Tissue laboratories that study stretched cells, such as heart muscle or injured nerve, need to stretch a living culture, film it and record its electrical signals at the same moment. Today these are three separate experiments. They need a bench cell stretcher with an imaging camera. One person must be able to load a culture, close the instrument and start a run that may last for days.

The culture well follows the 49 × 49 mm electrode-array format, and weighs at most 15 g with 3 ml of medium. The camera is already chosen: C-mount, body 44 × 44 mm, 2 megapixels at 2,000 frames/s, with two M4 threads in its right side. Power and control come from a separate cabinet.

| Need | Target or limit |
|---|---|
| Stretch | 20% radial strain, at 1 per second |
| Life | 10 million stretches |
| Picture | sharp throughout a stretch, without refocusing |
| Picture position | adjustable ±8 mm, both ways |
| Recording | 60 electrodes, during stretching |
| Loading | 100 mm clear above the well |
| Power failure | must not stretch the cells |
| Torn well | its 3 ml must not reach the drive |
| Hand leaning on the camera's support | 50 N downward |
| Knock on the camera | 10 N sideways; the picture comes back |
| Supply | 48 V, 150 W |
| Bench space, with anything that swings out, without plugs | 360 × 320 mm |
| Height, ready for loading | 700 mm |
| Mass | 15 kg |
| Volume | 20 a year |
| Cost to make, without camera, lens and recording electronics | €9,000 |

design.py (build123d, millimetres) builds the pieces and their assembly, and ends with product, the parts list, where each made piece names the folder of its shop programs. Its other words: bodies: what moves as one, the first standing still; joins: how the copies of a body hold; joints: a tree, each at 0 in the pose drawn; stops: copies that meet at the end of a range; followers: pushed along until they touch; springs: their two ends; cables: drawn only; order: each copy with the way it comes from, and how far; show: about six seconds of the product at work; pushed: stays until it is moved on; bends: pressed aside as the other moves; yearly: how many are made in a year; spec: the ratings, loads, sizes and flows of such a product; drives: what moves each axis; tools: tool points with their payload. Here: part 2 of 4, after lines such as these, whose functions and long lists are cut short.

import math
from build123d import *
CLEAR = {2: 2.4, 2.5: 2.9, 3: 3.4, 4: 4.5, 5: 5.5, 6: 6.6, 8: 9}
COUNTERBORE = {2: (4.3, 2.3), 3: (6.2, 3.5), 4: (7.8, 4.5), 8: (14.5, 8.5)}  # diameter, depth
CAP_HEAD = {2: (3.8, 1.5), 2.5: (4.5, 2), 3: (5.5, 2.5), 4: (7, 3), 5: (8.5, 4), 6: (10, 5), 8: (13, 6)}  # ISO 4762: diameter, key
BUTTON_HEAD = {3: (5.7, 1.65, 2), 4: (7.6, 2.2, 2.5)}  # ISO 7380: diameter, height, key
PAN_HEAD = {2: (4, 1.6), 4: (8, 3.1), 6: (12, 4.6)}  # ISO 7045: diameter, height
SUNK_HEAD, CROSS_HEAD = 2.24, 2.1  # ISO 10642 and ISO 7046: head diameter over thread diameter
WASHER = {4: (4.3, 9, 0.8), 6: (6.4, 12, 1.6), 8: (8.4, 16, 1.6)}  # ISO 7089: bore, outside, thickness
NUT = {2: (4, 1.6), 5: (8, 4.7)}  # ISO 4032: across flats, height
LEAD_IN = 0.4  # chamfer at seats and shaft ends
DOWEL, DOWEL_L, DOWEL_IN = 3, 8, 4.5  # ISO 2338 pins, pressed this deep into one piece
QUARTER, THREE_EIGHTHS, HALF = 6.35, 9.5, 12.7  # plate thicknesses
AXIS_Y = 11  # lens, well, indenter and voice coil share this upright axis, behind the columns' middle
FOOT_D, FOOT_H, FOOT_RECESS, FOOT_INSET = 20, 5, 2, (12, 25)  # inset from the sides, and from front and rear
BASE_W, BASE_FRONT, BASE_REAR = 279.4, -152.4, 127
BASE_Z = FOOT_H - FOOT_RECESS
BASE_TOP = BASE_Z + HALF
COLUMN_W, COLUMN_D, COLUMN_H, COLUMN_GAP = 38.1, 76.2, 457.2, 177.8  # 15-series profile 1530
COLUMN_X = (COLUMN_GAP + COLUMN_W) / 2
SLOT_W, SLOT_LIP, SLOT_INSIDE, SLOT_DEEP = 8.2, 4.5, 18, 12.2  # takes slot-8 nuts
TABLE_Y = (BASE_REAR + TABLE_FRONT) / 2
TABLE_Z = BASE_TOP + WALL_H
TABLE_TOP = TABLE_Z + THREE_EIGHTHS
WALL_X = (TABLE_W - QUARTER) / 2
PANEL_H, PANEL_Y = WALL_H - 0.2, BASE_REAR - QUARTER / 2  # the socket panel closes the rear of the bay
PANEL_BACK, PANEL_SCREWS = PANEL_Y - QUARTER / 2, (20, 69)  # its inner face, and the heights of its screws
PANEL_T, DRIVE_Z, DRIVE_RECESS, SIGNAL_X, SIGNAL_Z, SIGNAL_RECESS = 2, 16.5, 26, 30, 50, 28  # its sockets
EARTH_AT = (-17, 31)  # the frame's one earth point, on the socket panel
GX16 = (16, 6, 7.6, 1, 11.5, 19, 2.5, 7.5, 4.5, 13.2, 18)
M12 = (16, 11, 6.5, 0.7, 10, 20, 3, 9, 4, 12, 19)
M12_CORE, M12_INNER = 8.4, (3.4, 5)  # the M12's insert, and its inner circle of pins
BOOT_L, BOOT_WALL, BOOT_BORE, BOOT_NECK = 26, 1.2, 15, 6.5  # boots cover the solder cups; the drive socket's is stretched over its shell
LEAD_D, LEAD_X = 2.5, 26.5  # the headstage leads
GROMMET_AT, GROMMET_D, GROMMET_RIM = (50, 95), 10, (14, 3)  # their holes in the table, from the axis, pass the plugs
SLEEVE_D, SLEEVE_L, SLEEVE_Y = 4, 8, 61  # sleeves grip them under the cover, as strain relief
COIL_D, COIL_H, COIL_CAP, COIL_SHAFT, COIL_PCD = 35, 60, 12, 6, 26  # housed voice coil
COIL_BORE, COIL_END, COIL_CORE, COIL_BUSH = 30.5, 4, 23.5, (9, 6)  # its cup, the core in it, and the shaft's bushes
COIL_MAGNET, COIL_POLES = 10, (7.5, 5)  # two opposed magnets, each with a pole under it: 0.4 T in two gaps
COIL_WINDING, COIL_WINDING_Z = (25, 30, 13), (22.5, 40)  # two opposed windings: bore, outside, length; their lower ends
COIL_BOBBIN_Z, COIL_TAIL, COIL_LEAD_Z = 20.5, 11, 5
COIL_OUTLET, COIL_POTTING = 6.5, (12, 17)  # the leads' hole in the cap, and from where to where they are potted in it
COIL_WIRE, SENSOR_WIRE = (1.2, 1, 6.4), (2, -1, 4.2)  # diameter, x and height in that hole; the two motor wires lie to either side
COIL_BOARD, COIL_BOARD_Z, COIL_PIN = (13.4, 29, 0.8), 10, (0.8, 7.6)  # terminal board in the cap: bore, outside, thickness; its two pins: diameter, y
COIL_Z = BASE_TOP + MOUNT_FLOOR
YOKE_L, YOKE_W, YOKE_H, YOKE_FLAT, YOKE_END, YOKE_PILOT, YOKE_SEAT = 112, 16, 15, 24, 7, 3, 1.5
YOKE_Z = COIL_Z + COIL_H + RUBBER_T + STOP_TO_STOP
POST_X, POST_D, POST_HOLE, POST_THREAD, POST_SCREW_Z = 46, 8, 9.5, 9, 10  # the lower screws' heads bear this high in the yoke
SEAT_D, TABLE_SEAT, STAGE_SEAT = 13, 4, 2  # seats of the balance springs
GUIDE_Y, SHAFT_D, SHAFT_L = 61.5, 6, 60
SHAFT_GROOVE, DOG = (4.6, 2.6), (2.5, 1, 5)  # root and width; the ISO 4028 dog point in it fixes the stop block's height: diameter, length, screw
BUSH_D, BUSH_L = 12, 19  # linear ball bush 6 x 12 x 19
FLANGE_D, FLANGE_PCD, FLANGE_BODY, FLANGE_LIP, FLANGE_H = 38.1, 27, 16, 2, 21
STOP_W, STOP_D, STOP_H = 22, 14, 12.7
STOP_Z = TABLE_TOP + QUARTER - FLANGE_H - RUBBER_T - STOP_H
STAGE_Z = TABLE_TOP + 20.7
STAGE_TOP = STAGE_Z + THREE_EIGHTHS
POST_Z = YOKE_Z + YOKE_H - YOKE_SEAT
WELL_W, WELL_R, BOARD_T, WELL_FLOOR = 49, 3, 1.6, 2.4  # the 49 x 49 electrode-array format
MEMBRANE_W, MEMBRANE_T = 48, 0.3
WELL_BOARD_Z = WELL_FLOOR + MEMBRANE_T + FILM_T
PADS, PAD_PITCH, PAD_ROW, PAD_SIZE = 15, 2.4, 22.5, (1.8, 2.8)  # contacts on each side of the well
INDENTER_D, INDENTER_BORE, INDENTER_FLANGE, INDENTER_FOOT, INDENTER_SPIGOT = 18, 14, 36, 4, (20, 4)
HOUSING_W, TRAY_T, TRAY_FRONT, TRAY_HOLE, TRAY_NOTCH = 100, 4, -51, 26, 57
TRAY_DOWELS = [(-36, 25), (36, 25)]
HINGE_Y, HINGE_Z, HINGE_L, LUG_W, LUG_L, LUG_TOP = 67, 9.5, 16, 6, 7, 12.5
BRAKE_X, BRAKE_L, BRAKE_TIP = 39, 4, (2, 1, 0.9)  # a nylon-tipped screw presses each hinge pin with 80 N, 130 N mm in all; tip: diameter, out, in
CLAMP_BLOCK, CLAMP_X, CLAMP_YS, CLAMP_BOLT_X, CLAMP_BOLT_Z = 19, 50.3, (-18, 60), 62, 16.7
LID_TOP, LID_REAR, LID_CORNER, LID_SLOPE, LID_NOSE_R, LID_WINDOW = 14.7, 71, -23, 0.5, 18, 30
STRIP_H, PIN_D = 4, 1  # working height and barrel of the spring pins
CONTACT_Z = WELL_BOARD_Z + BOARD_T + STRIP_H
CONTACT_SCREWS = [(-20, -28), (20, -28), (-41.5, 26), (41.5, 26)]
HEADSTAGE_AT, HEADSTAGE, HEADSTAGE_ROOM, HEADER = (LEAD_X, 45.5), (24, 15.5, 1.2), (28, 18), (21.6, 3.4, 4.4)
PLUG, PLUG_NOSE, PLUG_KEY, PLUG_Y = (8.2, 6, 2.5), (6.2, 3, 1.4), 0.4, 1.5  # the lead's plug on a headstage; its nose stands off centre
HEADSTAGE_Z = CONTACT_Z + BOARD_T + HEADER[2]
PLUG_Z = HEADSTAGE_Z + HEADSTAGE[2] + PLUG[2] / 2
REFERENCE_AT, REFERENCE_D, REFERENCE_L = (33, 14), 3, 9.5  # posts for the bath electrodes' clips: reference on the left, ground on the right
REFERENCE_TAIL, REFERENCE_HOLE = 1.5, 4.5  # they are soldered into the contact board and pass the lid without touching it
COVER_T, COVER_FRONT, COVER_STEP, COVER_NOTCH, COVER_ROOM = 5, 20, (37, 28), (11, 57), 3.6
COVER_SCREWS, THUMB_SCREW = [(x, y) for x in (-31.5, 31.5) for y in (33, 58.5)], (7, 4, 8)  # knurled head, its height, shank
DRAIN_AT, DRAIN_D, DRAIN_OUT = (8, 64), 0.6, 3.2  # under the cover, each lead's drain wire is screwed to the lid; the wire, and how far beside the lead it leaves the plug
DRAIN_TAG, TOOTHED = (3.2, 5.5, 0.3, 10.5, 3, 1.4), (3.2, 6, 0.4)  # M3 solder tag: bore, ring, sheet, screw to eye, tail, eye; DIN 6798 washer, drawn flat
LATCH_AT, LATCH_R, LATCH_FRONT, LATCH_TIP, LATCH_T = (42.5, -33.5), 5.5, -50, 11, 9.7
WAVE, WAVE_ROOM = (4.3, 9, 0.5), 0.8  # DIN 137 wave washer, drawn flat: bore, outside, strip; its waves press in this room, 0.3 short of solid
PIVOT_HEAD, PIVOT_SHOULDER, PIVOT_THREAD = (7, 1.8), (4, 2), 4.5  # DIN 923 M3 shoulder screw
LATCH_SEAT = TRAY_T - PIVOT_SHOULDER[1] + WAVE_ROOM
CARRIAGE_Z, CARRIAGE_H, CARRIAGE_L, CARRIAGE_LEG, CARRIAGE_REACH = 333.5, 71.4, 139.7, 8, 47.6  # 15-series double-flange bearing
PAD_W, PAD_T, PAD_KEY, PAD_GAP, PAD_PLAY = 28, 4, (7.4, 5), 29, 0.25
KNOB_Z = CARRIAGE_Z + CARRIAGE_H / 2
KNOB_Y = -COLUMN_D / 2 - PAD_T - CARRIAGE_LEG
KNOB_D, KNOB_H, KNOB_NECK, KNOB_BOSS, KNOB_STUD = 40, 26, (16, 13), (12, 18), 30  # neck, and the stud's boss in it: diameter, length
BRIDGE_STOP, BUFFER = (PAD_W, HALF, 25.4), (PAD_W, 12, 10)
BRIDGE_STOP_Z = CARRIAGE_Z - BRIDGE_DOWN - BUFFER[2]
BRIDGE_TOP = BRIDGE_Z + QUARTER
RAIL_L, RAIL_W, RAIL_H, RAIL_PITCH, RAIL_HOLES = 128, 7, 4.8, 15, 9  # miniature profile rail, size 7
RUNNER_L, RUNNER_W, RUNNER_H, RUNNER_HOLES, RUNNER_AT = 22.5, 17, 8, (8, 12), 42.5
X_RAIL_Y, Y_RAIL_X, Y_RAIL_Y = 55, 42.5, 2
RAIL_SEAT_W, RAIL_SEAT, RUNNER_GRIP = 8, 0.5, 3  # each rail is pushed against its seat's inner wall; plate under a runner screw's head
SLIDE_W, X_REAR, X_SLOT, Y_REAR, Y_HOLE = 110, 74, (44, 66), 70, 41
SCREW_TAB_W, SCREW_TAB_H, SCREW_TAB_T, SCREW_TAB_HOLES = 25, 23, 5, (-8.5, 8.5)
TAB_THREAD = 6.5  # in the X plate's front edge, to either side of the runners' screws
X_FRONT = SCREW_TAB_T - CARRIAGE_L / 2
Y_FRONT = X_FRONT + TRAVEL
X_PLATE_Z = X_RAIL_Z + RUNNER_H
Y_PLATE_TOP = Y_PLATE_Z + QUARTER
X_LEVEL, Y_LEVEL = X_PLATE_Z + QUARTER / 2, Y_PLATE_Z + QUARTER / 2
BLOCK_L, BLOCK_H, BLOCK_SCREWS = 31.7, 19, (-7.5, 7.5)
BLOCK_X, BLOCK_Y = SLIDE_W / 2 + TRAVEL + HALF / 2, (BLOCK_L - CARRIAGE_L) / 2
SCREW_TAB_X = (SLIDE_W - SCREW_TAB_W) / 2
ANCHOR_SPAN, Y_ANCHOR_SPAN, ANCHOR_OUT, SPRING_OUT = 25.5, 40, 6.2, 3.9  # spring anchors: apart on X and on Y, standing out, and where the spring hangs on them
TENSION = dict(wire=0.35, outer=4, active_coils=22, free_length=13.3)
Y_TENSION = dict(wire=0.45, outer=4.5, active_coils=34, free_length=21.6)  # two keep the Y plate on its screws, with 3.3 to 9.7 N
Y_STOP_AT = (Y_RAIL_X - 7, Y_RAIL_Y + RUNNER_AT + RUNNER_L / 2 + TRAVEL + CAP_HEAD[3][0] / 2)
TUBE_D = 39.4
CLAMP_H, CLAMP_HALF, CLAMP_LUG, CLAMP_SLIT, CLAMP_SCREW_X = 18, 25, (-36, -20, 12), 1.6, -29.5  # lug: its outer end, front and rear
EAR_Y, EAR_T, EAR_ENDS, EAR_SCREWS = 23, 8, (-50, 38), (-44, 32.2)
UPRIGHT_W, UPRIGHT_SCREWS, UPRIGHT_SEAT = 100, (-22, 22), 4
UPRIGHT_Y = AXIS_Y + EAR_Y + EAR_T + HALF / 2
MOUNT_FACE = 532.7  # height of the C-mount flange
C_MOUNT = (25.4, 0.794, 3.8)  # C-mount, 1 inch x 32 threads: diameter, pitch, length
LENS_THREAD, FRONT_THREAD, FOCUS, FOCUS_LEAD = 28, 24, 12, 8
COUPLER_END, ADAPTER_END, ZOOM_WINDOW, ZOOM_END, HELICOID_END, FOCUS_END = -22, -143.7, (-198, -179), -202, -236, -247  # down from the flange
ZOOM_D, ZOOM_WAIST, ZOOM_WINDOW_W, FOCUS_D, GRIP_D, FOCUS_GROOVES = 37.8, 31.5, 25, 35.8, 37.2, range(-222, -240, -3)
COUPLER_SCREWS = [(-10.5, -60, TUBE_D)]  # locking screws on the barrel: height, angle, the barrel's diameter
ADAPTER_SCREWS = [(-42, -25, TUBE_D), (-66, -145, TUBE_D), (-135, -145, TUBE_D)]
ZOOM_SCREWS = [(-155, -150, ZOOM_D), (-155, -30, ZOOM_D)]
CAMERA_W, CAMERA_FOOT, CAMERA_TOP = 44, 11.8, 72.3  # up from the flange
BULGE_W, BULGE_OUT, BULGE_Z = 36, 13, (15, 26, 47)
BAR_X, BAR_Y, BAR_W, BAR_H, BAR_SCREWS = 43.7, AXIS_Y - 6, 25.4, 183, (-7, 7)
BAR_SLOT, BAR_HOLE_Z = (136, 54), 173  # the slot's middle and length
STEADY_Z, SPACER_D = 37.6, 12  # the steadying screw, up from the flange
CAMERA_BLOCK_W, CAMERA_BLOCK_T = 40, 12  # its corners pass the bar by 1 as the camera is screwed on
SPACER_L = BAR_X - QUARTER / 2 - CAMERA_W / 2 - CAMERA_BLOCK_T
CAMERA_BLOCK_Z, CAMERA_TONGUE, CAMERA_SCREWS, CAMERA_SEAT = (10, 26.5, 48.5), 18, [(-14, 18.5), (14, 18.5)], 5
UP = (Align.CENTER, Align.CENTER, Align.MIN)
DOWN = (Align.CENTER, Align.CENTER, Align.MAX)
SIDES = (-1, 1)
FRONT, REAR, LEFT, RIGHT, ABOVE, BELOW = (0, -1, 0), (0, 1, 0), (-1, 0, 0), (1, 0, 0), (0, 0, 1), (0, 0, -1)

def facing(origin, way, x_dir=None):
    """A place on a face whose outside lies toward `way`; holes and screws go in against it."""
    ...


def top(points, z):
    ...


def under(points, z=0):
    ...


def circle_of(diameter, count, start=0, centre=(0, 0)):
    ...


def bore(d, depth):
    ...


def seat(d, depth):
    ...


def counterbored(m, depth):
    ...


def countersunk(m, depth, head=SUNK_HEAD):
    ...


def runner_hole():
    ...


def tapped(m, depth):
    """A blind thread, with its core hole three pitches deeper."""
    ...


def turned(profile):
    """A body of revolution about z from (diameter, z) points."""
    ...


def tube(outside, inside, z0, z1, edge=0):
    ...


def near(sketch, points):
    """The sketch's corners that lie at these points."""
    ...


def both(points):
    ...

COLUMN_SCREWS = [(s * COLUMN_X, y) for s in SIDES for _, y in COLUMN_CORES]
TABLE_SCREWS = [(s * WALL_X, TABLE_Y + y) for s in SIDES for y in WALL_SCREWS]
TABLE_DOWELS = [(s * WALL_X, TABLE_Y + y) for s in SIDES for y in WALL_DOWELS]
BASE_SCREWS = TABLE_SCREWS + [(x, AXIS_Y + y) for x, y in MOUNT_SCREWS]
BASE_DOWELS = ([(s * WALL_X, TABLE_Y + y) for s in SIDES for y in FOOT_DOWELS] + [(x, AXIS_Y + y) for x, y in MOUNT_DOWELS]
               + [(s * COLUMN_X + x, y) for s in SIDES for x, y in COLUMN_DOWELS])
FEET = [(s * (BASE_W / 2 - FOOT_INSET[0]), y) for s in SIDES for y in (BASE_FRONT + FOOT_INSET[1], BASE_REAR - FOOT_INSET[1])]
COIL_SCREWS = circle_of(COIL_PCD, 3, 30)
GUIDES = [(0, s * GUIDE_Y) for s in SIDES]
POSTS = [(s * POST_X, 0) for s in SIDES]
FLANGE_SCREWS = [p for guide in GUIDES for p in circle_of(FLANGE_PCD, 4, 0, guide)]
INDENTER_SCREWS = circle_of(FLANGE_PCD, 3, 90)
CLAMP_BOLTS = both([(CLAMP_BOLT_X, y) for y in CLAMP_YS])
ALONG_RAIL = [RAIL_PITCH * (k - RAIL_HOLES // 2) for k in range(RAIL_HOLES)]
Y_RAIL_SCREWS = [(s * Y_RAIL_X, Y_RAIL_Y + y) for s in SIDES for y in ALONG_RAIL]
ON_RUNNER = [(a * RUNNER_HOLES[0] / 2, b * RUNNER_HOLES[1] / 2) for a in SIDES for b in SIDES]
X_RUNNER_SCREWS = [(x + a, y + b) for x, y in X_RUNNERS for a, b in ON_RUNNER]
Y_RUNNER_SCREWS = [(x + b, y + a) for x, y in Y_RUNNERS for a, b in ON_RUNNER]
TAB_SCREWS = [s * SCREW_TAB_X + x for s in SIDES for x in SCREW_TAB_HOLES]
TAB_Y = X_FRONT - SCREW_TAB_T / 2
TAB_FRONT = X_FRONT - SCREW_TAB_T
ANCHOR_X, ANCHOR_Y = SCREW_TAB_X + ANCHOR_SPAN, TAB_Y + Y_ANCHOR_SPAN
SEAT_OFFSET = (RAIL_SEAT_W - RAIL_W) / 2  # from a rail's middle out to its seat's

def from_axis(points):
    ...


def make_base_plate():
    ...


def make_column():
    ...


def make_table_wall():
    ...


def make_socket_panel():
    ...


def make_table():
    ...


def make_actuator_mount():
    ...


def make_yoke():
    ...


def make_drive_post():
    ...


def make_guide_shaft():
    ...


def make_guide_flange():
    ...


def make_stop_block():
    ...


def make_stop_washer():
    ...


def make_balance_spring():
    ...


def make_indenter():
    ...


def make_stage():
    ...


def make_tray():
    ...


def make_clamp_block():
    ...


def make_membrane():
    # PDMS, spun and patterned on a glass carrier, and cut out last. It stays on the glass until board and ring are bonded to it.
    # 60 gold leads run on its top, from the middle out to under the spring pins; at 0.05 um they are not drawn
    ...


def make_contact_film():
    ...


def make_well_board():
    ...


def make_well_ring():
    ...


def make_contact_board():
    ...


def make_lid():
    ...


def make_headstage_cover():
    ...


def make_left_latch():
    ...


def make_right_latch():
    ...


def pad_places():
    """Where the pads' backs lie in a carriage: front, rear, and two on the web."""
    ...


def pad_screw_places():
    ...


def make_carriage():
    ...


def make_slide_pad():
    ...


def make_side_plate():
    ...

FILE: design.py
# ================================================================ camera slides
def make_x_plate():
    with BuildPart() as plate:
        with BuildSketch():
            with Locations((0, (X_FRONT + X_REAR) / 2)):
                Rectangle(SLIDE_W, X_REAR - X_FRONT)
            with Locations((0, AXIS_Y)):
                SlotOverall(X_SLOT[1], X_SLOT[0], rotation=90, mode=Mode.SUBTRACT)
        extrude(amount=QUARTER)
        with BuildSketch(Plane.XY.offset(QUARTER)):  # the rails' seats run out at the front edge
            with Locations(both([(Y_RAIL_X + SEAT_OFFSET, Y_RAIL_Y - RAIL_SEAT_W / 2)])):
                SlotCenterToCenter(RAIL_L + RAIL_SEAT_W, RAIL_SEAT_W, rotation=90)
        extrude(amount=-RAIL_SEAT, mode=Mode.SUBTRACT)
        with Locations(top(X_RUNNER_SCREWS, QUARTER)):
            runner_hole()
        with Locations(top(Y_RAIL_SCREWS, QUARTER)):
            bore(2, QUARTER)
        with Locations(top(both([Y_STOP_AT]), QUARTER)):
            bore(3, QUARTER)
        with Locations([facing((x, X_FRONT, QUARTER / 2), (0, -1, 0)) for x in TAB_SCREWS]):
            tapped(3, TAB_THREAD)
    return plate.part


def make_y_plate():
    with BuildPart() as plate:
        with BuildSketch():
            with Locations((0, (Y_FRONT + Y_REAR) / 2)):
                Rectangle(SLIDE_W, Y_REAR - Y_FRONT)
            with Locations((0, AXIS_Y)):
                Circle(Y_HOLE / 2, mode=Mode.SUBTRACT)
        extrude(amount=QUARTER)
        with Locations(top(Y_RUNNER_SCREWS, QUARTER)):
            runner_hole()
        with Locations(top([(x, UPRIGHT_Y) for x in UPRIGHT_SCREWS], QUARTER)):
            bore(4, QUARTER)
        with Locations(under([(BAR_X, BAR_Y + y) for y in BAR_SCREWS])):
            countersunk(3, QUARTER)
        with Locations([facing((s * SLIDE_W / 2, ANCHOR_Y, QUARTER / 2), (s, 0, 0)) for s in SIDES]):
            tapped(2, 4.5)
    return plate.part


def make_screw_block():
    level = X_LEVEL - BRIDGE_TOP
    with BuildPart() as block:  # the slide lies toward -x
        Box(HALF, BLOCK_L, BLOCK_H, align=UP)
        with Locations(top([(0, y) for y in BLOCK_SCREWS], BLOCK_H)):
            counterbored(3, BLOCK_H)
        with Locations(facing((HALF / 2, 0, level), (1, 0, 0))):
            bore(4, HALF)
        with Locations([facing((ANCHOR_X - BLOCK_X, s * BLOCK_L / 2, level), (0, s, 0)) for s in SIDES]):
            tapped(2, 4.5)
    return block.part


def make_screw_tab():
    low, high, front = X_LEVEL - X_PLATE_Z, Y_LEVEL - X_PLATE_Z, -SCREW_TAB_T / 2
    with BuildPart() as tab:
        Box(SCREW_TAB_W, SCREW_TAB_T, SCREW_TAB_H, align=UP)
        with Locations([facing((x, front, low), (0, -1, 0)) for x in SCREW_TAB_HOLES]):
            bore(CLEAR[3], SCREW_TAB_T)
        with Locations(facing((0, front, low), (0, -1, 0))):
            bore(2, SCREW_TAB_T)
        with Locations(facing((0, front, high), (0, -1, 0))):
            bore(4, SCREW_TAB_T)
        with Locations([facing((s * SCREW_TAB_W / 2, 0, high), (s, 0, 0)) for s in SIDES]):
            tapped(2, 4.5)
    return tab.part


TENSION_L, Y_TENSION_L = ANCHOR_SPAN - 2, Y_ANCHOR_SPAN - 2  # drawn between the anchors' shanks; the hooks go round them, so a spring is 4 longer


def make_slide_spring():
    return tube(TENSION["outer"], TENSION["outer"] - 2 * TENSION["wire"], 0, TENSION_L)


def make_return_spring():
    return tube(Y_TENSION["outer"], Y_TENSION["outer"] - 2 * Y_TENSION["wire"], 0, Y_TENSION_L)


def make_lens_clamp():
    half, (lug_x, lug_front, lug_rear), back = CLAMP_HALF, CLAMP_LUG, EAR_Y + EAR_T
    corners = [(6 - half, -half), (half - 6, -half), (half, 6 - half), (half, EAR_Y), (EAR_ENDS[1], EAR_Y), (EAR_ENDS[1], back), (EAR_ENDS[0], back), (EAR_ENDS[0], EAR_Y),
               (-half, EAR_Y), (-half, lug_rear), (lug_x, lug_rear), (lug_x, lug_front), (1 - half, lug_front)]
    with BuildPart() as clamp:
        with BuildSketch() as outline:
            Polygon(*corners, align=None)
            fillet(near(outline, [corners[k] for k in (3, 8, 9, 12)]), 3.2)
        extrude(amount=CLAMP_H)
        with Locations((0, 0, CLAMP_H)):
            seat(TUBE_D, CLAMP_H)
        Box(-lug_x, CLAMP_SLIT, CLAMP_H, align=(Align.MAX, Align.CENTER, Align.MIN), mode=Mode.SUBTRACT)
        with Locations(facing((CLAMP_SCREW_X, lug_front, CLAMP_H / 2), (0, -1, 0))):
            bore(4, lug_rear - lug_front)
            bore(CLEAR[4], -lug_front)
            bore(COUNTERBORE[4][0], 9)
        with Locations([facing((x, EAR_Y, CLAMP_H / 2), (0, -1, 0)) for x in EAR_SCREWS]):
            bore(CLEAR[4], EAR_T)
    return clamp.part


def make_clamp_upright():
    with BuildPart() as upright:
        Box(UPRIGHT_W, HALF, CLAMP_H, align=UP)
        with Locations(top([(x, 0) for x in UPRIGHT_SCREWS], CLAMP_H)):
            bore(CLEAR[4], CLAMP_H)
            bore(COUNTERBORE[4][0], UPRIGHT_SEAT)
        with Locations([facing((x, -HALF / 2, CLAMP_H / 2), (0, -1, 0)) for x in EAR_SCREWS]):
            bore(4, HALF)
    return upright.part


def make_steady_bar():
    with BuildPart() as bar:
        Box(QUARTER, BAR_W, BAR_H, align=UP)
        with BuildSketch(Plane.YZ):
            with Locations((0, BAR_SLOT[0])):
                SlotOverall(BAR_SLOT[1], CLEAR[6], rotation=90)
            with Locations((0, BAR_HOLE_Z)):
                Circle(CLEAR[3] / 2)
        extrude(amount=QUARTER, both=True, mode=Mode.SUBTRACT)
        with Locations(under([(0, y) for y in BAR_SCREWS])):
            tapped(3, 7)
    return bar.part


def make_camera_block():
    """Its back lies on x = 0; y and z count from the camera's C-mount."""
    (low, step, high), y, half, wide, t = CAMERA_BLOCK_Z, BAR_Y - AXIS_Y, CAMERA_TONGUE / 2, CAMERA_BLOCK_W / 2, CAMERA_BLOCK_T
    with BuildPart() as block:
        with BuildSketch(Plane.YZ) as outline:
            corners = [(-wide, low), (wide, low), (wide, step), (y + half + 1, step), (y + half, high), (y - half, high), (y - half - 1, step), (-wide, step)]
            Polygon(*corners, align=None)
            fillet(near(outline, [corners[3], corners[6]]), 3.2)
            fillet(near(outline, [corners[k] for k in (0, 1, 4, 5)]), 2)
        extrude(amount=t)
        with Locations([facing((t, y, z), (1, 0, 0)) for y, z in CAMERA_SCREWS]):
            bore(CLEAR[4], t)
            bore(COUNTERBORE[4][0], CAMERA_SEAT)
        with Locations(facing((t, BAR_Y - AXIS_Y, STEADY_Z), (1, 0, 0))):
            bore(6, t)
    return block.part


def make_camera_spacer():
    with BuildPart() as spacer:
        add(tube(SPACER_D, CLEAR[6], 0, SPACER_L, LEAD_IN))
    return spacer.part


# ================================================================ standard parts
def shank(m, length):
    add(turned([(0, 0), (0, -length), (0.78 * m, -length), (m, 0.11 * m - length), (m, 0)]))


def hex_socket(key, z, depth):
    with BuildSketch(Plane.XY.offset(z)) as socket:
        RegularPolygon(key / 2, 6, major_radius=False)
    extrude(socket.sketch, amount=-depth, mode=Mode.SUBTRACT)


def cross_recess(m, z):
    with Locations((0, 0, z)):
        for turn in (45, 135):
            Box(1.05 * m, 0.24 * m, 0.42 * m, rotation=(0, 0, turn), align=DOWN, mode=Mode.SUBTRACT)


def dome(d, rim, high, flat):
    with BuildSketch(Plane.XZ) as section:
        with BuildLine():
            Polyline((flat / 2, high), (0, high), (0, 0), (d / 2, 0), (d / 2, rim))
            RadiusArc((d / 2, rim), (flat / 2, high), -0.45 * d)
        make_face()
    revolve(section.sketch, axis=Axis.Z)


def cap_screw(m, length):
    d, key = CAP_HEAD[m]
    with BuildPart() as screw:
        add(turned([(0, 0), (d, 0), (d, 0.9 * m), (d - 0.2 * m, m), (0, m)]))
        shank(m, length)
        hex_socket(key, m, 0.55 * m)
    return screw.part


def button_screw(m, length):
    d, high, key = BUTTON_HEAD[m]
    with BuildPart() as screw:
        dome(d, 0.15 * high, high, 0.45 * d)
        shank(m, length)
        hex_socket(key, high, 0.65 * high)
    return screw.part


def pan_screw(m, length):
    d, high = PAN_HEAD[m]
    with BuildPart() as screw:
        dome(d, 0.42 * high, high, 0.55 * d)
        shank(m, length)
        cross_recess(m, high)
    return screw.part


def sunk_screw(m, length):
    with BuildPart() as screw:
        Cone(m / 2, SUNK_HEAD * m / 2, (SUNK_HEAD - 1) * m / 2, align=DOWN)
        shank(m, length)
        hex_socket(0.63 * m, 0, 0.44 * m)
    return screw.part


def cross_screw(m, length):
    with BuildPart() as screw:
        Cone(m / 2, CROSS_HEAD * m / 2, (CROSS_HEAD - 1) * m / 2, align=DOWN)
        shank(m, length)
        cross_recess(m, 0)
    return screw.part


def set_screw(m, length):
    with BuildPart() as screw:
        shank(m, length)
        hex_socket(m / 2, 0, m / 2)
    return screw.part


def make_stop_set_screw():
    d, dog, length = DOG
    with BuildPart() as screw:
        shank(4, length - dog)
        Cylinder(d / 2, length, align=DOWN)
        hex_socket(2, 0, 1.5)
    return screw.part


def make_hinge_brake():
    d, out, inside = BRAKE_TIP
    with BuildPart() as screw:  # its tip ends on z = 0
        add(tube(4, 0, out, BRAKE_L, 0.4))
        Cylinder(d / 2, out + inside, align=UP, mode=Mode.SUBTRACT)
        hex_socket(2, BRAKE_L, 1.5)
    return screw.part


def make_brake_tip():
    d, out, inside = BRAKE_TIP
    return tube(d, 0, 0, out + inside)


def make_cover_screw():
    d, high, length = THUMB_SCREW
    with BuildPart() as screw:
        add(tube(d, 0, 0, high, 0.4))
        with PolarLocations(d / 2, 20):
            Box(0.4, 0.5, high, align=UP, mode=Mode.SUBTRACT)
        shank(3, length)
    return screw.part


def make_reference_post():
    d, tail = REFERENCE_D, REFERENCE_TAIL
    return turned([(0, -BOARD_T - 1), (tail, -BOARD_T - 1), (tail, 0), (d, 0), (d, REFERENCE_L - 0.3), (d - 0.6, REFERENCE_L), (0, REFERENCE_L)])


def washer(m):
    inside, outside, thick = WASHER[m]
    return tube(outside, inside, 0, thick)


def make_latch_screw():
    (head, high), (shoulder, length) = PIVOT_HEAD, PIVOT_SHOULDER
    with BuildPart() as screw:  # the shoulder is drawn tight on the latch, at z = 0
        add(turned([(0, 0), (shoulder, 0), (shoulder, length), (head, length), (head, length + high - 0.3), (head - 0.6, length + high), (0, length + high)]))
        shank(3, PIVOT_THREAD)
        with Locations((0, 0, length + high)):
            Box(0.8, head, high / 2, align=DOWN, mode=Mode.SUBTRACT)
    return screw.part


def hex_nut(m):
    flats, high = NUT[m]
    with BuildPart() as nut:
        with BuildSketch():
            RegularPolygon(flats / 2, 6, major_radius=False)
        extrude(amount=high)
        add(turned([(m, 0), (flats, 0), (1.25 * flats, 0.1 * flats), (1.25 * flats, high - 0.1 * flats), (flats, high), (m, high)]), mode=Mode.INTERSECT)
    return nut.part


def dowel(length):
    return tube(DOWEL, 0, 0, length, 0.3)


def make_foot():
    return turned([(0, 0), (0, -FOOT_H), (16.8, -FOOT_H), (FOOT_D, 0)])


def make_ball_bush():
    with BuildPart() as bush:
        add(tube(BUSH_D, SHAFT_D + 0.04, 0, BUSH_L, 0.25))
        for z in (2.75, BUSH_L - 3.85):  # circlip grooves
            add(tube(BUSH_D + 1, 11.5, z, z + 1.1), mode=Mode.SUBTRACT)
    return bush.part


def make_slot_nut():
    half = [(3.9, 1.2), (3.9, 0), (6.75, 0), (6.75, -4), (4.35, -6.4)]
    with BuildPart() as nut:  # the shoulders that bear under the slot's lips lie on z = 0
        with BuildSketch(Plane.YZ.offset(-8)):
            Polygon(*[(-y, z) for y, z in half], *half[::-1], align=None)
        extrude(amount=22)
        with Locations((11.6, 0, -5.95)):
            Sphere(1.75)
        Hole(4)
    return nut.part


def make_knob_stud():
    d, high = KNOB_BOSS
    with BuildPart() as stud:  # its seat lies on z = 0
        add(tube(d, 0, 0, high))
        shank(8, KNOB_STUD)
    return stud.part


def make_knob_grip():
    d, high, (neck, low) = KNOB_D, KNOB_H, KNOB_NECK
    with BuildPart() as grip:
        with BuildSketch(Plane.XY.offset(low)):  # six round lobes
            Circle(0.4 * d)
            with PolarLocations(0.375 * d, 6):
                Circle(d / 8)
        extrude(amount=high - low)
        add(turned([(0, low), (d - 2, low), (d + 2, low + 2), (d + 2, high - 2), (d - 2, high), (0, high)]), mode=Mode.INTERSECT)
        add(tube(neck, 0, 0, low))
        Cylinder(KNOB_BOSS[0] / 2, KNOB_BOSS[1], align=UP, mode=Mode.SUBTRACT)
    return grip.part


def rail_bar(length, play):
    w, waist, h = RAIL_W / 2 + play, 2.9 + play, RAIL_H
    half = [(w, -play), (w, 0.45 * h), (waist, 0.58 * h), (waist, 0.68 * h), (w, 0.8 * h), (w, h + play)]
    with BuildPart() as bar:
        with BuildSketch(Plane.YZ):
            Polygon(*half, *[(-y, z) for y, z in half[::-1]], align=None)
        extrude(amount=length / 2, both=True)
    return bar.part


def make_rail():
    with BuildPart() as rail:
        add(rail_bar(RAIL_L, 0))
        with Locations(top([(x, 0) for x in ALONG_RAIL], RAIL_H)):
            counterbored(2, RAIL_H)
    return rail.part


def make_runner():
    with BuildPart() as runner:  # z counts from the rail's underside
        with Locations((0, 0, RUNNER_H)):
            Box(13.5, RUNNER_W, RUNNER_H - 1.5, align=DOWN)
        with Locations((0, 0, 1.5)):  # end caps with wipers
            Box(RUNNER_L, RUNNER_W - 0.5, RUNNER_H - 1.8, align=UP)
        add(rail_bar(RUNNER_L, 0.05), mode=Mode.SUBTRACT)
        with Locations(top(ON_RUNNER, RUNNER_H)):
            bore(2, 2.5)
    return runner.part


def socket_shell(size):
    thread, _, _, _, front, flange, thick, back, _, inside, _ = size
    with BuildPart() as shell:  # the panel's back lies on z = 0
        add(turned([(inside, -back), (thread, -back), (thread, -thick), (flange, -thick), (flange, 0), (thread, 0), (thread, front), (inside, front)]))
        if size is GX16:
            with Locations((0, inside / 2, 1)):  # the plug's keyway
                Box(2.2, 1.2, front, align=UP, mode=Mode.SUBTRACT)
    return shell.part


def socket_pin_places(size):
    return circle_of(size[2], size[1], 90 + 180 / size[1]) + (circle_of(*M12_INNER, 90) if size is M12 else []) + [(0, 0)]


def socket_insert(size):
    with BuildPart() as insert:
        add(tube(size[9], 0, -size[7], 1))
        if size is M12:
            Cylinder(M12_CORE / 2, size[4] - 0.5, align=UP)
            with Locations((0, M12_CORE / 2, 1)):  # the plug's keyway
                Box(0.9, 0.7, size[4], align=UP, mode=Mode.SUBTRACT)
        with Locations(top(socket_pin_places(size), size[4])):
            bore(size[3], size[4] + size[7])
    return insert.part


def socket_pins(size):
    with BuildPart() as pins:
        with Locations(top(socket_pin_places(size), size[4] - 2)):
            Cylinder(size[3] / 2, size[4] - 2 + size[7] + size[8], align=DOWN)
    return pins.part


def socket_nut(size):
    with BuildPart() as nut:
        with BuildSketch(Plane.XY.offset(PANEL_T)):
            RegularPolygon(size[10] / 2, 6, major_radius=False)
            Circle(size[0] / 2, mode=Mode.SUBTRACT)
        extrude(amount=2)
    return nut.part


def socket_boot(size, d, neck):
    """It grips the shell behind the flange, and the wires leave by its neck."""
    start, shoulder, wall = -size[6], -size[7] - size[8] - 3, 2 * BOOT_WALL
    inside = [(d, start), (d, shoulder), (neck, 3 - BOOT_L), (neck, -BOOT_L)]
    return turned(inside + [(across + wall, z) for across, z in inside[::-1]])


def make_earth_tag():
    with BuildPart() as tag:
        with BuildSketch():
            Circle(3.2)
            Rectangle(12, 3, align=(Align.MIN, Align.CENTER))
            Circle(1.6, mode=Mode.SUBTRACT)
        extrude(amount=0.8)
        with Locations((9.5, 0, 1.7)):
            Cylinder(1.7, 5, rotation=(0, 90, 0))
    return tag.part


def make_drain_tag():
    hole, ring, thick, reach, tail, eye = DRAIN_TAG
    with BuildPart() as tag:
        with BuildSketch():
            Circle(ring / 2)
            SlotCenterPoint((reach / 2, 0), (reach, 0), tail)
            Circle(hole / 2, mode=Mode.SUBTRACT)
            with Locations((reach, 0)):
                Circle(eye / 2, mode=Mode.SUBTRACT)
        extrude(amount=thick)
    return tag.part


def make_toothed_washer():
    inside, outside, thick = TOOTHED
    with BuildPart() as ring:
        add(tube(outside, inside, 0, thick))
        with PolarLocations(outside / 2, 9):
            Box(1.4, 0.3, thick, align=UP, mode=Mode.SUBTRACT)
    return ring.part


def make_lead_grommet():
    d, (rim, high), inside = GROMMET_D + 0.2, GROMMET_RIM, LEAD_D + 0.1
    with BuildPart() as grommet:  # its rim lies on z = 0; the slit opens to take the lead
        add(turned([(inside, -8), (d - 1, -8), (d, -7), (d, 0), (rim, 0), (rim, high / 2), (rim / 2, high), (inside, high)]))
        Box(rim, 0.1, 20, align=(Align.MIN, Align.CENTER, Align.CENTER), mode=Mode.SUBTRACT)
    return grommet.part


def make_lead_sleeve():
    return tube(SLEEVE_D, LEAD_D + 0.1, 0, SLEEVE_L)


def make_spring_pin_strip():
    with BuildPart() as strip:  # hangs from the contact board's underside, z = 0
        Box(PADS * PAD_PITCH, 2.2, 2.4, align=DOWN)
        with GridLocations(PAD_PITCH, 1, PADS, 1):
            bore(PIN_D, STRIP_H)
    return strip.part


def make_spring_pin():
    d = PIN_D + 0.02  # barrel, and plunger at its working height
    return turned([(0, 0), (d, 0), (d, -3), (0.7, -3), (0.7, 0.2 - STRIP_H), (0.4, -STRIP_H), (0, -STRIP_H)])


def make_headstage_socket():
    with BuildPart() as socket:
        Box(*HEADER, align=UP)
        with Locations((0, 0, HEADER[2])):
            Box(HEADER[0] - 1, 1.6, 3, align=DOWN, mode=Mode.SUBTRACT)
    return socket.part


def make_headstage():
    wide, long, thick = HEADSTAGE
    with BuildPart() as headstage:  # plug, board, two amplifier chips and the lead's socket, standing on the board socket's top
        Box(HEADER[0] - 1, 1.62, 3, align=DOWN)
        with BuildSketch():
            RectangleRounded(wide, long, 2)
        extrude(amount=thick)
        with Locations(top(both([(8, 0)]), thick)):
            Box(5, 5, 1, align=UP)
        with Locations((0, PLUG_Y, thick)):
            Box(PLUG[0], 5, PLUG[2], align=(Align.CENTER, Align.MAX, Align.MIN))
        with Locations((PLUG_KEY, PLUG_Y, thick + PLUG[2] / 2)):
            Box(*PLUG_NOSE, align=(Align.CENTER, Align.MAX, Align.CENTER), mode=Mode.SUBTRACT)
    return headstage.part


def make_lead_plug():
    wide, long, thick = PLUG_NOSE
    with BuildPart() as plug:  # its shoulder lies on y = 0
        Box(*PLUG, align=(Align.CENTER, Align.MIN, Align.CENTER))
        with Locations((PLUG_KEY, 0)):
            Box(wide, long, thick + 0.02, align=(Align.CENTER, Align.MAX, Align.CENTER))
    return plug.part


# ---------------------------------------------------------------- voice coil, from its lower end
COIL_MAGNET_Z = (COIL_H - COIL_END - COIL_MAGNET, COIL_H - COIL_END - 2 * COIL_MAGNET - COIL_POLES[0])
COIL_POLE_Z = [z - thick for z, thick in zip(COIL_MAGNET_Z, COIL_POLES)]
COIL_TIP = YOKE_Z + YOKE_PILOT - COIL_Z


def make_coil_cap():
    with BuildPart() as cap:
        add(turned([(0, 0), (COIL_D - 1, 0), (COIL_D - 0.04, 0.5), (COIL_D - 0.04, COIL_CAP), (COIL_BOARD[1], COIL_CAP), (COIL_BOARD[1], COIL_BOARD_Z), (18, COIL_BOARD_Z), (18, 2), (0, 2)]))
        with Locations(under(COIL_SCREWS)):
            bore(3, 6)
        with Locations(facing((0, COIL_D / 2, COIL_LEAD_Z), (0, 1, 0))):
            bore(COIL_OUTLET, COIL_D / 2 - 5)
    return cap.part


def make_coil_terminal_board():
    inside, outside, thick = COIL_BOARD
    return tube(outside, inside, COIL_BOARD_Z, COIL_BOARD_Z + thick)


def make_coil_terminal():
    return tube(COIL_PIN[0], 0, COIL_WIRE[2] - COIL_WIRE[0] / 2, COIL_BOARD_Z)

def make_coil_potting():
    (start, end), (d, x, z) = COIL_POTTING, COIL_WIRE
    with BuildPart() as potting:
        with BuildSketch(Plane.XZ.offset(-end)):
            with Locations((0, COIL_LEAD_Z)):
                Circle(COIL_OUTLET / 2)
            with Locations(both([(x, z)])):
                Circle(d / 2, mode=Mode.SUBTRACT)
            with Locations(SENSOR_WIRE[1:]):
                Circle(SENSOR_WIRE[0] / 2, mode=Mode.SUBTRACT)
        extrude(amount=end - start)
    return potting.part


def make_coil_cup():
    d, under_end = COIL_D - 0.04, COIL_H - COIL_END
    return turned([(COIL_BORE, COIL_CAP), (d, COIL_CAP), (d, COIL_H - 0.5), (d - 1, COIL_H), (COIL_BUSH[0], COIL_H), (COIL_BUSH[0], under_end), (COIL_BORE, under_end)])


def core_ring(thick):
    """A magnet or a pole."""
    return tube(COIL_CORE, COIL_BUSH[0], 0, thick)


def make_coil_bush():
    return tube(COIL_BUSH[0], COIL_SHAFT + 0.02, 0, COIL_BUSH[1])


def make_coil_winding():
    inside, outside, length = COIL_WINDING
    return tube(outside, inside, 0, length)


def make_coil_bobbin():
    (inside, outside, length), (low, high), hub = COIL_WINDING, COIL_WINDING_Z, COIL_SHAFT - 0.02
    return turned([(hub, COIL_BOBBIN_Z), (outside, COIL_BOBBIN_Z), (outside, low), (inside, low), (inside, low + length), (outside, low + length), (outside, high),
                   (inside, high), (inside, high + length), (inside - 0.8, high + length), (inside - 0.8, low), (hub, low)])


def make_coil_shaft():
    with BuildPart() as shaft:  # its tail carries the sensor's magnet
        add(tube(COIL_SHAFT - 0.02, 0, COIL_TAIL, COIL_TIP, 0.3))
        with Locations((0, 0, COIL_TIP)):
            bore(3, 9)
    return shaft.part


def make_coil_sensor():
    with BuildPart() as sensor:  # Hall sensor on a small board, beside the shaft's tail
        with Locations((-4.8, 0, 2)):
            Box(1.2, 7, 9.5, align=UP)
        with Locations((-3.8, 0, 6)):
            Box(0.8, 3, 3, align=UP)
    return sensor.part


# ---------------------------------------------------------------- lens and camera, from the C-mount flange
def groove(d, z):
    add(tube(d + 1, d - 0.8, z - 0.3, z + 0.3), mode=Mode.SUBTRACT)


def radial(angle):
    return math.cos(math.radians(angle)), math.sin(math.radians(angle)), 0


def lens_screw_place(z, angle, d):
    x, y, _ = radial(angle)
    return facing((x * d / 2, y * d / 2, z), radial(angle))


def make_lens_coupler():
    d, end = TUBE_D, COUPLER_END
    with BuildPart() as coupler:
        add(turned([(20, C_MOUNT[2]), (C_MOUNT[0], C_MOUNT[2]), (C_MOUNT[0], 0), (32.5, 0), (32.5, -3), (d - 1, -3), (d, -3.5), (d, end + 0.5), (d - 1, end),
                    (LENS_THREAD, end), (LENS_THREAD, end + 8), (20, end + 8)]))
        groove(d, -14.5)
        with Locations([lens_screw_place(*p) for p in COUPLER_SCREWS]):
            bore(3, 3.5)
    return coupler.part


def make_lens_adapter():
    d, end = TUBE_D - 0.02, ADAPTER_END
    with BuildPart() as adapter:
        add(turned([(22, COUPLER_END + 7), (LENS_THREAD, COUPLER_END + 7), (LENS_THREAD, COUPLER_END), (31.7, COUPLER_END), (31.7, -30), (d - 1.4, -30), (d, -30.7), (d, end + 2.2),
                    (42, end + 2.2), (42, end), (LENS_THREAD, end), (LENS_THREAD, end + 8), (22, end + 8)]))
        groove(d, -35)
        groove(d, -45)
        with Locations([lens_screw_place(*p) for p in ADAPTER_SCREWS]):
            bore(3, 3.5)
    return adapter.part


def make_zoom_body():
    start, (low, high) = ADAPTER_END, ZOOM_WINDOW
    with BuildPart() as body:
        add(turned([(22, start + 7), (LENS_THREAD, start + 7), (LENS_THREAD, start), (35.5, start), (35.5, -148), (ZOOM_D, -150), (ZOOM_D, -165), (33, -165), (33, -167), (36, -167), (36, -176),
                    (ZOOM_WAIST, -176), (ZOOM_WAIST, ZOOM_END), (LENS_THREAD, ZOOM_END), (LENS_THREAD, HELICOID_END), (22, HELICOID_END),
                    (22, low - 1), (28.1, low - 1), (28.1, high + 1), (22, high + 1)]))
        with BuildSketch(Plane.XZ):  # finger windows to the zoom ring, front and rear
            with Locations((0, (low + high) / 2)):
                RectangleRounded(ZOOM_WINDOW_W, high - low, 4)
        extrude(amount=20, both=True, mode=Mode.SUBTRACT)
        with Locations((0, -ZOOM_WAIST / 2, high)):  # the index of the ring's marks
            Box(0.4, 0.6, 2.5, align=UP, mode=Mode.SUBTRACT)
        with Locations(lens_screw_place((low + ZOOM_END) / 2, -90, ZOOM_WAIST)):  # the focus ring's index
            bore(1.5, 0.6)
        with Locations([lens_screw_place(*p) for p in ZOOM_SCREWS]):
            bore(3, 3.5)
    return body.part


def make_zoom_ring():
    low, high = ZOOM_WINDOW
    with BuildPart() as ring:
        add(tube(28, 22, low - 0.95, high + 0.95))
        with Locations((0, 0, high - 2)):  # magnification marks
            with PolarLocations(14, 9, -90, 202.5):
                Box(0.6, 0.4, 2.5, mode=Mode.SUBTRACT)
        with Locations((0, 0, low)):  # grip
            with PolarLocations(14, 36):
                Box(0.7, 1, high - low - 5, align=UP, mode=Mode.SUBTRACT)
    return ring.part


def make_focus_ring():
    with BuildPart() as ring:
        add(turned([(LENS_THREAD, ZOOM_END), (34, ZOOM_END), (FOCUS_D, -204), (FOCUS_D, -219), (GRIP_D, -219), (GRIP_D, -240), (30, -242.5), (29, FOCUS_END),
                    (FRONT_THREAD, FOCUS_END), (FRONT_THREAD, HELICOID_END - 1), (LENS_THREAD, HELICOID_END - 1)]))
        with Locations((0, 0, -230.5)):  # ribs
            with PolarLocations(GRIP_D / 2, 44):
                Box(1.1, 1.1, 23, mode=Mode.SUBTRACT)
        for z in FOCUS_GROOVES:
            groove(GRIP_D, z)
    return ring.part


def make_front_attachment():
    end = FOCUS_END
    return turned([(18.5, end + 4), (FRONT_THREAD, end + 4), (FRONT_THREAD, end), (25, end), (25, end - 2), (26.4, end - 2), (26.4, end - 6), (18.5, end - 6),
                   (18.5, end - 4), (20, end - 4), (20, end), (18.5, end)])


def make_front_glass():
    return tube(20, 0, FOCUS_END - 4, FOCUS_END)


BULGE_SCREWS = both([(11.5, 32)])
APRON_SCREWS = both([(8, 18)])
LABEL_SCREWS, LABEL_RECESS = both([(14, 27)]), 0.3  # on the left side: y and z
BULGE_POSTS, VIDEO_X = (-15, 4), 11
BULGE_Y, BULGE_EDGE = -(CAMERA_W + BULGE_OUT) / 2, 1.2


def camera_screw_places():
    """On the connector housing, on its apron, and in the left side."""
    front = [facing((x, -CAMERA_W / 2 - out, z), FRONT) for out, row in ((BULGE_OUT, BULGE_SCREWS), (5, APRON_SCREWS)) for x, z in row]
    return front + [facing((LABEL_RECESS - CAMERA_W / 2, y, z), LEFT) for y, z in LABEL_SCREWS]


def make_camera_body():
    half, (apron, low, high) = CAMERA_W / 2, BULGE_Z
    with BuildPart() as body:
        with BuildSketch(Plane.XY.offset(CAMERA_FOOT)):
            RectangleRounded(CAMERA_W, CAMERA_W, 2)
        extrude(amount=CAMERA_TOP - CAMERA_FOOT)
        add(tube(40, 0, 6.3, CAMERA_FOOT))
        with Locations((0, 0, CAMERA_TOP)):  # cooling fins
            with GridLocations(2.9, 1, 12, 1):
                Box(1.5, CAMERA_W, 7.5, align=DOWN, mode=Mode.SUBTRACT)
        with Locations([(0, s * half, CAMERA_FOOT) for s in SIDES]):  # fins at the lens end
            with GridLocations(3.6, 1, 10, 1):
                Box(1.6, 3.6, 3, align=UP, mode=Mode.SUBTRACT)
        with BuildSketch(Plane.YZ):  # connector housing, with a thinner apron under it
            Polygon((-half, high), (-half - BULGE_OUT, high), (-half - BULGE_OUT, low + 1.5), (-half - 5, low - 2), (-half, low - 2), align=None)
        extrude(amount=BULGE_W / 2, both=True)
        fillet(body.faces().sort_by(Axis.Y)[0].edges(), BULGE_EDGE)
        with BuildSketch(Plane.XZ.offset(half)):
            Polygon((-11, apron), (11, apron), (BULGE_W / 2 - 1, low), (1 - BULGE_W / 2, low), align=None)
        extrude(amount=5)
        with Locations((sum(BULGE_POSTS) / 2, BULGE_Y, high)):  # control socket
            Box(13, 4.5, 4, align=DOWN, mode=Mode.SUBTRACT)
        with Locations([facing((x, -half, 62), (0, -1, 0)) for x in (-12, 12)]):
            bore(2, 1.5)
        with Locations([facing((s * half, y, z), (s, 0, 0)) for s in SIDES for y, z in CAMERA_SCREWS]):  # mounting threads
            bore(4, 5.5)
        with Locations([facing((-half, y, z), (-1, 0, 0)) for y, z in ((-14, 44), (14, 44), (0, 39))]):
            bore(5, 5)
        with BuildSketch(Plane.YZ.offset(-half)):  # recess of the type label
            with Locations((0, 39)):
                RectangleRounded(37, 48, 1)
        extrude(amount=LABEL_RECESS, mode=Mode.SUBTRACT)
        with Locations(camera_screw_places()):
            bore(4, 1)
        with Locations(under([(0, 0)], 6.3)):  # up to the sensor, 17.5 behind the flange
            bore(22, 11.2)
    return body.part


def make_camera_ring():
    with BuildPart() as ring:
        add(tube(40.4, C_MOUNT[0], 0, 6.3, 0.5))
        with Locations((0, 0, 3.15)):
            with PolarLocations(20.2, 30):
                Box(0.6, 1, 7, mode=Mode.SUBTRACT)
    return ring.part


def make_camera_screw():
    with BuildPart() as head:
        Cylinder(2, 1, align=DOWN)
        cross_recess(1.8, 0)
    return head.part


def make_camera_post():
    with BuildPart() as post:
        with BuildSketch():
            RegularPolygon(2, 6)
            Circle(1, mode=Mode.SUBTRACT)
        extrude(amount=7)
    return post.part


def make_video_socket():
    return turned([(0, 0), (6.5, 0), (6.5, 2), (4.8, 2), (4.8, 5), (5.6, 5), (5.6, 8.5), (4.2, 8.5), (4.2, 11), (3, 11), (3, 6), (0, 6)])


# ================================================================ assembly
if __name__ == "__main__":
    coil, housing, optics = Pos(0, AXIS_Y, COIL_Z), Pos(0, AXIS_Y, STAGE_TOP), Pos(0, AXIS_Y, MOUNT_FACE)
    drive_socket = facing((0, PANEL_BACK, BASE_TOP + DRIVE_Z), REAR, LEFT)
    signal_sockets = [facing((s * SIGNAL_X, PANEL_BACK, BASE_TOP + SIGNAL_Z), REAR, LEFT) for s in SIDES]
    earth = facing((EARTH_AT[0], PANEL_BACK, BASE_TOP + EARTH_AT[1]), FRONT, BELOW)
    guides = [Pos(0, AXIS_Y + y) * Rot(0, 0, turn) for (_, y), turn in zip(GUIDES, (0, 180))]
    carriages = [Pos(s * COLUMN_X, PAD_PLAY, CARRIAGE_Z) * Rot(0, 0, 90 + 90 * s) for s in SIDES]
    knobs = [facing((s * COLUMN_X, KNOB_Y, KNOB_Z), FRONT, ABOVE) for s in SIDES]
    stop_screws = [facing((s * COLUMN_X, COLUMN_D / 2, BRIDGE_STOP_Z - BRIDGE_STOP[2] / 2), REAR, BELOW) for s in SIDES]
    on_washer, on_stop, in_slot = Pos(0, 0, WASHER[8][2]), Pos(0, 0, BRIDGE_STOP[1]), Pos(0, 0, -SLOT_LIP)
    brakes = under(from_axis(both([(BRAKE_X, HINGE_Y)])), STAGE_TOP + HINGE_Z - DOWEL / 2)
    drains = [housing * Pos(s * DRAIN_AT[0], DRAIN_AT[1], LID_TOP) * Rot(0, 0, 90 - 90 * s) for s in SIDES]
    strips = [housing * Rot(0, 0, turn) * Pos(0, -PAD_ROW, CONTACT_Z) for turn in (0, 90, 180, 270)]
    rail_grip, on_block = RAIL_H - COUNTERBORE[2][1], CAMERA_W / 2 + CAMERA_BLOCK_T
    clamp_level, steady = Y_PLATE_TOP + CLAMP_H / 2, facing((0, BAR_Y, MOUNT_FACE + STEADY_Z), RIGHT)
    x_anchors = [facing((s * x, TAB_FRONT, X_LEVEL), FRONT) for x in (ANCHOR_X, SCREW_TAB_X) for s in SIDES]
    y_anchors = [facing((s * SLIDE_W / 2, y, Y_LEVEL), (s, 0, 0)) for y in (TAB_Y, ANCHOR_Y) for s in SIDES]
    spring_y, spring_x = TAB_FRONT - SPRING_OUT, SLIDE_W / 2 + SPRING_OUT

    foot, column, wall, pin, flange, bush = make_foot(), make_column(), make_table_wall(), dowel(DOWEL_L), make_guide_flange(), make_ball_bush()
    post, shaft, stop, rubber, balance = make_drive_post(), make_guide_shaft(), make_stop_block(), make_stop_washer(), make_balance_spring()
    carriage, pad, side_plate, rail, runner, slot_nut = make_carriage(), make_slide_pad(), make_side_plate(), make_rail(), make_runner(), make_slot_nut()
    block, tab, spring, anchor, m2x5, m2x6 = make_screw_block(), make_screw_tab(), make_slide_spring(), pan_screw(2, 10), cap_screw(2, 5), cap_screw(2, 6)

    def each(places, piece):
        return [place * piece for place in places]

    assembly = Compound(children=[
        Pos(0, 0, BASE_Z) * make_base_plate(),  # Base plate-1
        *each(top(FEET, FOOT_H), foot),  # Foot
        *each(top(both([(COLUMN_X, 0)]), BASE_TOP), column),  # Column
        *each(under(COLUMN_SCREWS, BASE_Z + COUNTERBORE[8][1]), cap_screw(8, 25)),  # Column screw
        *each(top(both([(WALL_X, TABLE_Y)]), BASE_TOP), wall),  # Table wall
        Pos(0, PANEL_Y, BASE_TOP) * make_socket_panel(),  # Socket panel-1
        *each([facing((s * WALL_X, BASE_REAR, BASE_TOP + z), REAR) for s in SIDES for z in PANEL_SCREWS], button_screw(3, 12)),  # Panel screw
        Pos(0, AXIS_Y, BASE_TOP) * make_actuator_mount(),  # Actuator mount-1
        *each(under(BASE_SCREWS, BASE_Z + COUNTERBORE[3][1]), cap_screw(3, 16)),  # Base screw
        *each(top(BASE_DOWELS, BASE_TOP - DOWEL_IN), pin),  # Base dowel
        Pos(0, 0, TABLE_Z) * make_table(),  # Table-1
        *each(top(TABLE_DOWELS, TABLE_Z - DOWEL_IN), pin),  # Table dowel
        *each(top(TABLE_SCREWS, TABLE_TOP), button_screw(3, 16)),  # Table screw
        *each(top(from_axis(both([GROMMET_AT])), TABLE_TOP), make_lead_grommet()),  # Lead grommet
        drive_socket * socket_shell(GX16),  # Drive socket shell-1
        drive_socket * socket_insert(GX16),  # Drive socket insert-1
        drive_socket * socket_pins(GX16),  # Drive socket pins-1
        drive_socket * socket_nut(GX16),  # Drive socket nut-1
        drive_socket * socket_boot(GX16, BOOT_BORE, BOOT_NECK),  # Drive socket boot-1
        *each(signal_sockets, socket_shell(M12)),  # Signal socket shell
        *each(signal_sockets, socket_insert(M12)),  # Signal socket insert
        *each(signal_sockets, socket_pins(M12)),  # Signal socket pins
        *each(signal_sockets, socket_nut(M12)),  # Signal socket nut
        *each(signal_sockets, socket_boot(M12, M12[0], LEAD_D + 0.1)),  # Signal socket boot
        earth * make_earth_tag(),  # Earth tag-1
        earth * Pos(0, 0, 0.8) * cap_screw(3, 6),  # Earth screw-1
        coil * make_coil_cap(),  # Voice coil cap-1
        coil * make_coil_cup(),  # Voice coil cup-1
        *each([coil * Pos(0, 0, z) for z in COIL_MAGNET_Z], core_ring(COIL_MAGNET)),  # Voice coil magnet
        coil * Pos(0, 0, COIL_POLE_Z[0]) * core_ring(COIL_POLES[0]),  # Voice coil pole-1
        coil * Pos(0, 0, COIL_POLE_Z[1]) * core_ring(COIL_POLES[1]),  # Voice coil end pole-1
        *each([coil * Pos(0, 0, z) for z in (COIL_POLE_Z[1], COIL_H - COIL_BUSH[1])], make_coil_bush()),  # Voice coil bush
        coil * make_coil_sensor(),  # Voice coil sensor-1
        coil * make_coil_terminal_board(),  # Voice coil terminal board-1
        *each([coil * Pos(s * COIL_WIRE[1], COIL_PIN[1]) for s in SIDES], make_coil_terminal()),  # Voice coil terminal
        coil * make_coil_potting(),  # Voice coil potting-1
        coil * make_coil_shaft(),  # Voice coil shaft-1
        coil * make_coil_bobbin(),  # Voice coil bobbin-1
        *each([coil * Pos(0, 0, z) for z in COIL_WINDING_Z], make_coil_winding()),  # Voice coil winding
        *each(under(from_axis(COIL_SCREWS), BASE_TOP), sunk_screw(3, 8)),  # Actuator screw
        coil * Pos(0, 0, COIL_H) * rubber,  # Stop washer-1
        *each(top(from_axis(GUIDES), STOP_Z + STOP_H), rubber),  # Stop washer
        Pos(0, AXIS_Y, YOKE_Z) * make_yoke(),  # Yoke-1
        Pos(0, AXIS_Y, YOKE_Z + YOKE_H - COUNTERBORE[3][1]) * cap_screw(3, 16),  # Yoke screw-1
        *each(top(from_axis(POSTS), POST_Z), post),  # Drive post
        *each(top(from_axis(POSTS), STAGE_TOP - COUNTERBORE[4][1]), cap_screw(4, 10)),  # Post screw
        *each(under(from_axis(POSTS), YOKE_Z + POST_SCREW_Z), cap_screw(4, 10)),  # Lower post screw
        *each(top(from_axis(POSTS), TABLE_TOP - TABLE_SEAT), balance),  # Balance spring
        *each(top(from_axis(GUIDES), TABLE_TOP), flange),  # Guide flange
        *each(top(from_axis(GUIDES), TABLE_TOP + QUARTER - FLANGE_LIP - BUSH_L), bush),  # Ball bush
        *each(top(from_axis(FLANGE_SCREWS), TABLE_TOP + QUARTER - COUNTERBORE[3][1]), cap_screw(3, 8)),  # Flange screw
        Pos(0, AXIS_Y, TABLE_TOP) * make_indenter(),  # Indenter-1
        *each(top(from_axis(INDENTER_SCREWS), TABLE_TOP + INDENTER_FOOT), cap_screw(3, 8)),  # Indenter screw
        Pos(0, AXIS_Y, STAGE_Z) * make_stage(),  # Stage-1
        *each(top(from_axis(GUIDES), STAGE_TOP), shaft),  # Guide shaft
        *each(top(from_axis(GUIDES), STAGE_TOP), button_screw(4, 8)),  # Shaft screw
        *each([g * facing((0, -SHAFT_D / 2 - 16, STAGE_Z + THREE_EIGHTHS / 2), FRONT) for g in guides], set_screw(4, 16)),  # Stage set screw
        *each([g * Pos(0, 0, STOP_Z) for g in guides], stop),  # Stop block
        *each([g * facing((0, -SHAFT_GROOVE[0] / 2 - DOG[2], STOP_Z + STOP_H / 2), FRONT) for g in guides], make_stop_set_screw()),  # Stop set screw
        *each(top(from_axis(TRAY_DOWELS), STAGE_TOP - DOWEL_IN), pin),  # Tray dowel
        housing * make_tray(),  # Tray-1
        *each([housing * Pos(s * CLAMP_X, y) * Rot(0, 0, 90 - 90 * s) for s in SIDES for y in CLAMP_YS], make_clamp_block()),  # Clamp block
        *each(top(from_axis(CLAMP_BOLTS), STAGE_TOP + CLAMP_BOLT_Z), cap_screw(5, 25)),  # Clamp bolt
        *each(top(from_axis(CLAMP_BOLTS), STAGE_TOP + THREE_EIGHTHS), hex_nut(5)),  # Clamp nut
        housing * Pos(0, 0, WELL_FLOOR) * make_membrane(),  # Membrane-1
        housing * Pos(0, 0, WELL_FLOOR + MEMBRANE_T) * make_contact_film(),  # Contact film-1
        housing * Pos(0, 0, WELL_BOARD_Z) * make_well_board(),  # Well board-1
        housing * Pos(0, 0, WELL_FLOOR + MEMBRANE_T) * make_well_ring(),  # Well ring-1
        housing * make_lid(),  # Lid-1
        *each([housing * facing((s * HOUSING_W / 2, HINGE_Y, HINGE_Z), (-s, 0, 0)) for s in SIDES], dowel(HINGE_L)),  # Hinge pin
        *each(brakes, make_hinge_brake()),  # Hinge brake
        *each(brakes, make_brake_tip()),  # Hinge brake tip
        housing * Pos(0, 0, CONTACT_Z) * make_contact_board(),  # Contact board-1
        *each(under(from_axis(CONTACT_SCREWS), STAGE_TOP + CONTACT_Z), cap_screw(2.5, 6)),  # Board screw
        *each(strips, make_spring_pin_strip()),  # Spring pin strip
        *each([strip * Pos((k - PADS // 2) * PAD_PITCH, 0) for strip in strips for k in range(PADS)], make_spring_pin()),  # Spring pin
        *each(top(from_axis(both([HEADSTAGE_AT])), STAGE_TOP + CONTACT_Z + BOARD_T), make_headstage_socket()),  # Headstage socket
        *each(top(from_axis(both([HEADSTAGE_AT])), STAGE_TOP + HEADSTAGE_Z), make_headstage()),  # Headstage
        *each([housing * Pos(s * LEAD_X, HEADSTAGE_AT[1] + PLUG_Y, PLUG_Z) for s in SIDES], make_lead_plug()),  # Lead plug
        *each([housing * facing((s * LEAD_X, SLEEVE_Y, LID_TOP + COVER_ROOM / 2), REAR) for s in SIDES], make_lead_sleeve()),  # Lead sleeve
        *each(drains, make_toothed_washer()),  # Drain washer
        *each([p * Pos(0, 0, TOOTHED[2]) for p in drains], make_drain_tag()),  # Drain tag
        *each([p * Pos(0, 0, TOOTHED[2] + DRAIN_TAG[2]) for p in drains], button_screw(3, 6)),  # Drain screw
        housing * Pos(0, 0, LID_TOP) * make_headstage_cover(),  # Headstage cover-1
        *each(top(from_axis(COVER_SCREWS), STAGE_TOP + LID_TOP + COVER_T), make_cover_screw()),  # Cover screw
        *each(top(from_axis(both([REFERENCE_AT])), STAGE_TOP + CONTACT_Z + BOARD_T), make_reference_post()),  # Reference post
        housing * Pos(-LATCH_AT[0], LATCH_AT[1], TRAY_T) * make_left_latch(),  # Left latch-1
        housing * Pos(*LATCH_AT, TRAY_T) * make_right_latch(),  # Right latch-1
        *each(under(from_axis(both([LATCH_AT])), STAGE_TOP + LATCH_SEAT), tube(WAVE[1], WAVE[0], 0, WAVE[2])),  # Wave washer
        *each(under(from_axis(both([LATCH_AT])), STAGE_TOP + TRAY_T), make_latch_screw()),  # Latch screw
        *each(carriages, carriage),  # Carriage
        *each([c * p for c in carriages for p in pad_places()], pad),  # Slide pad
        *each([c * p for c in carriages for p in pad_screw_places()], cross_screw(4, 16)),  # Pad screw
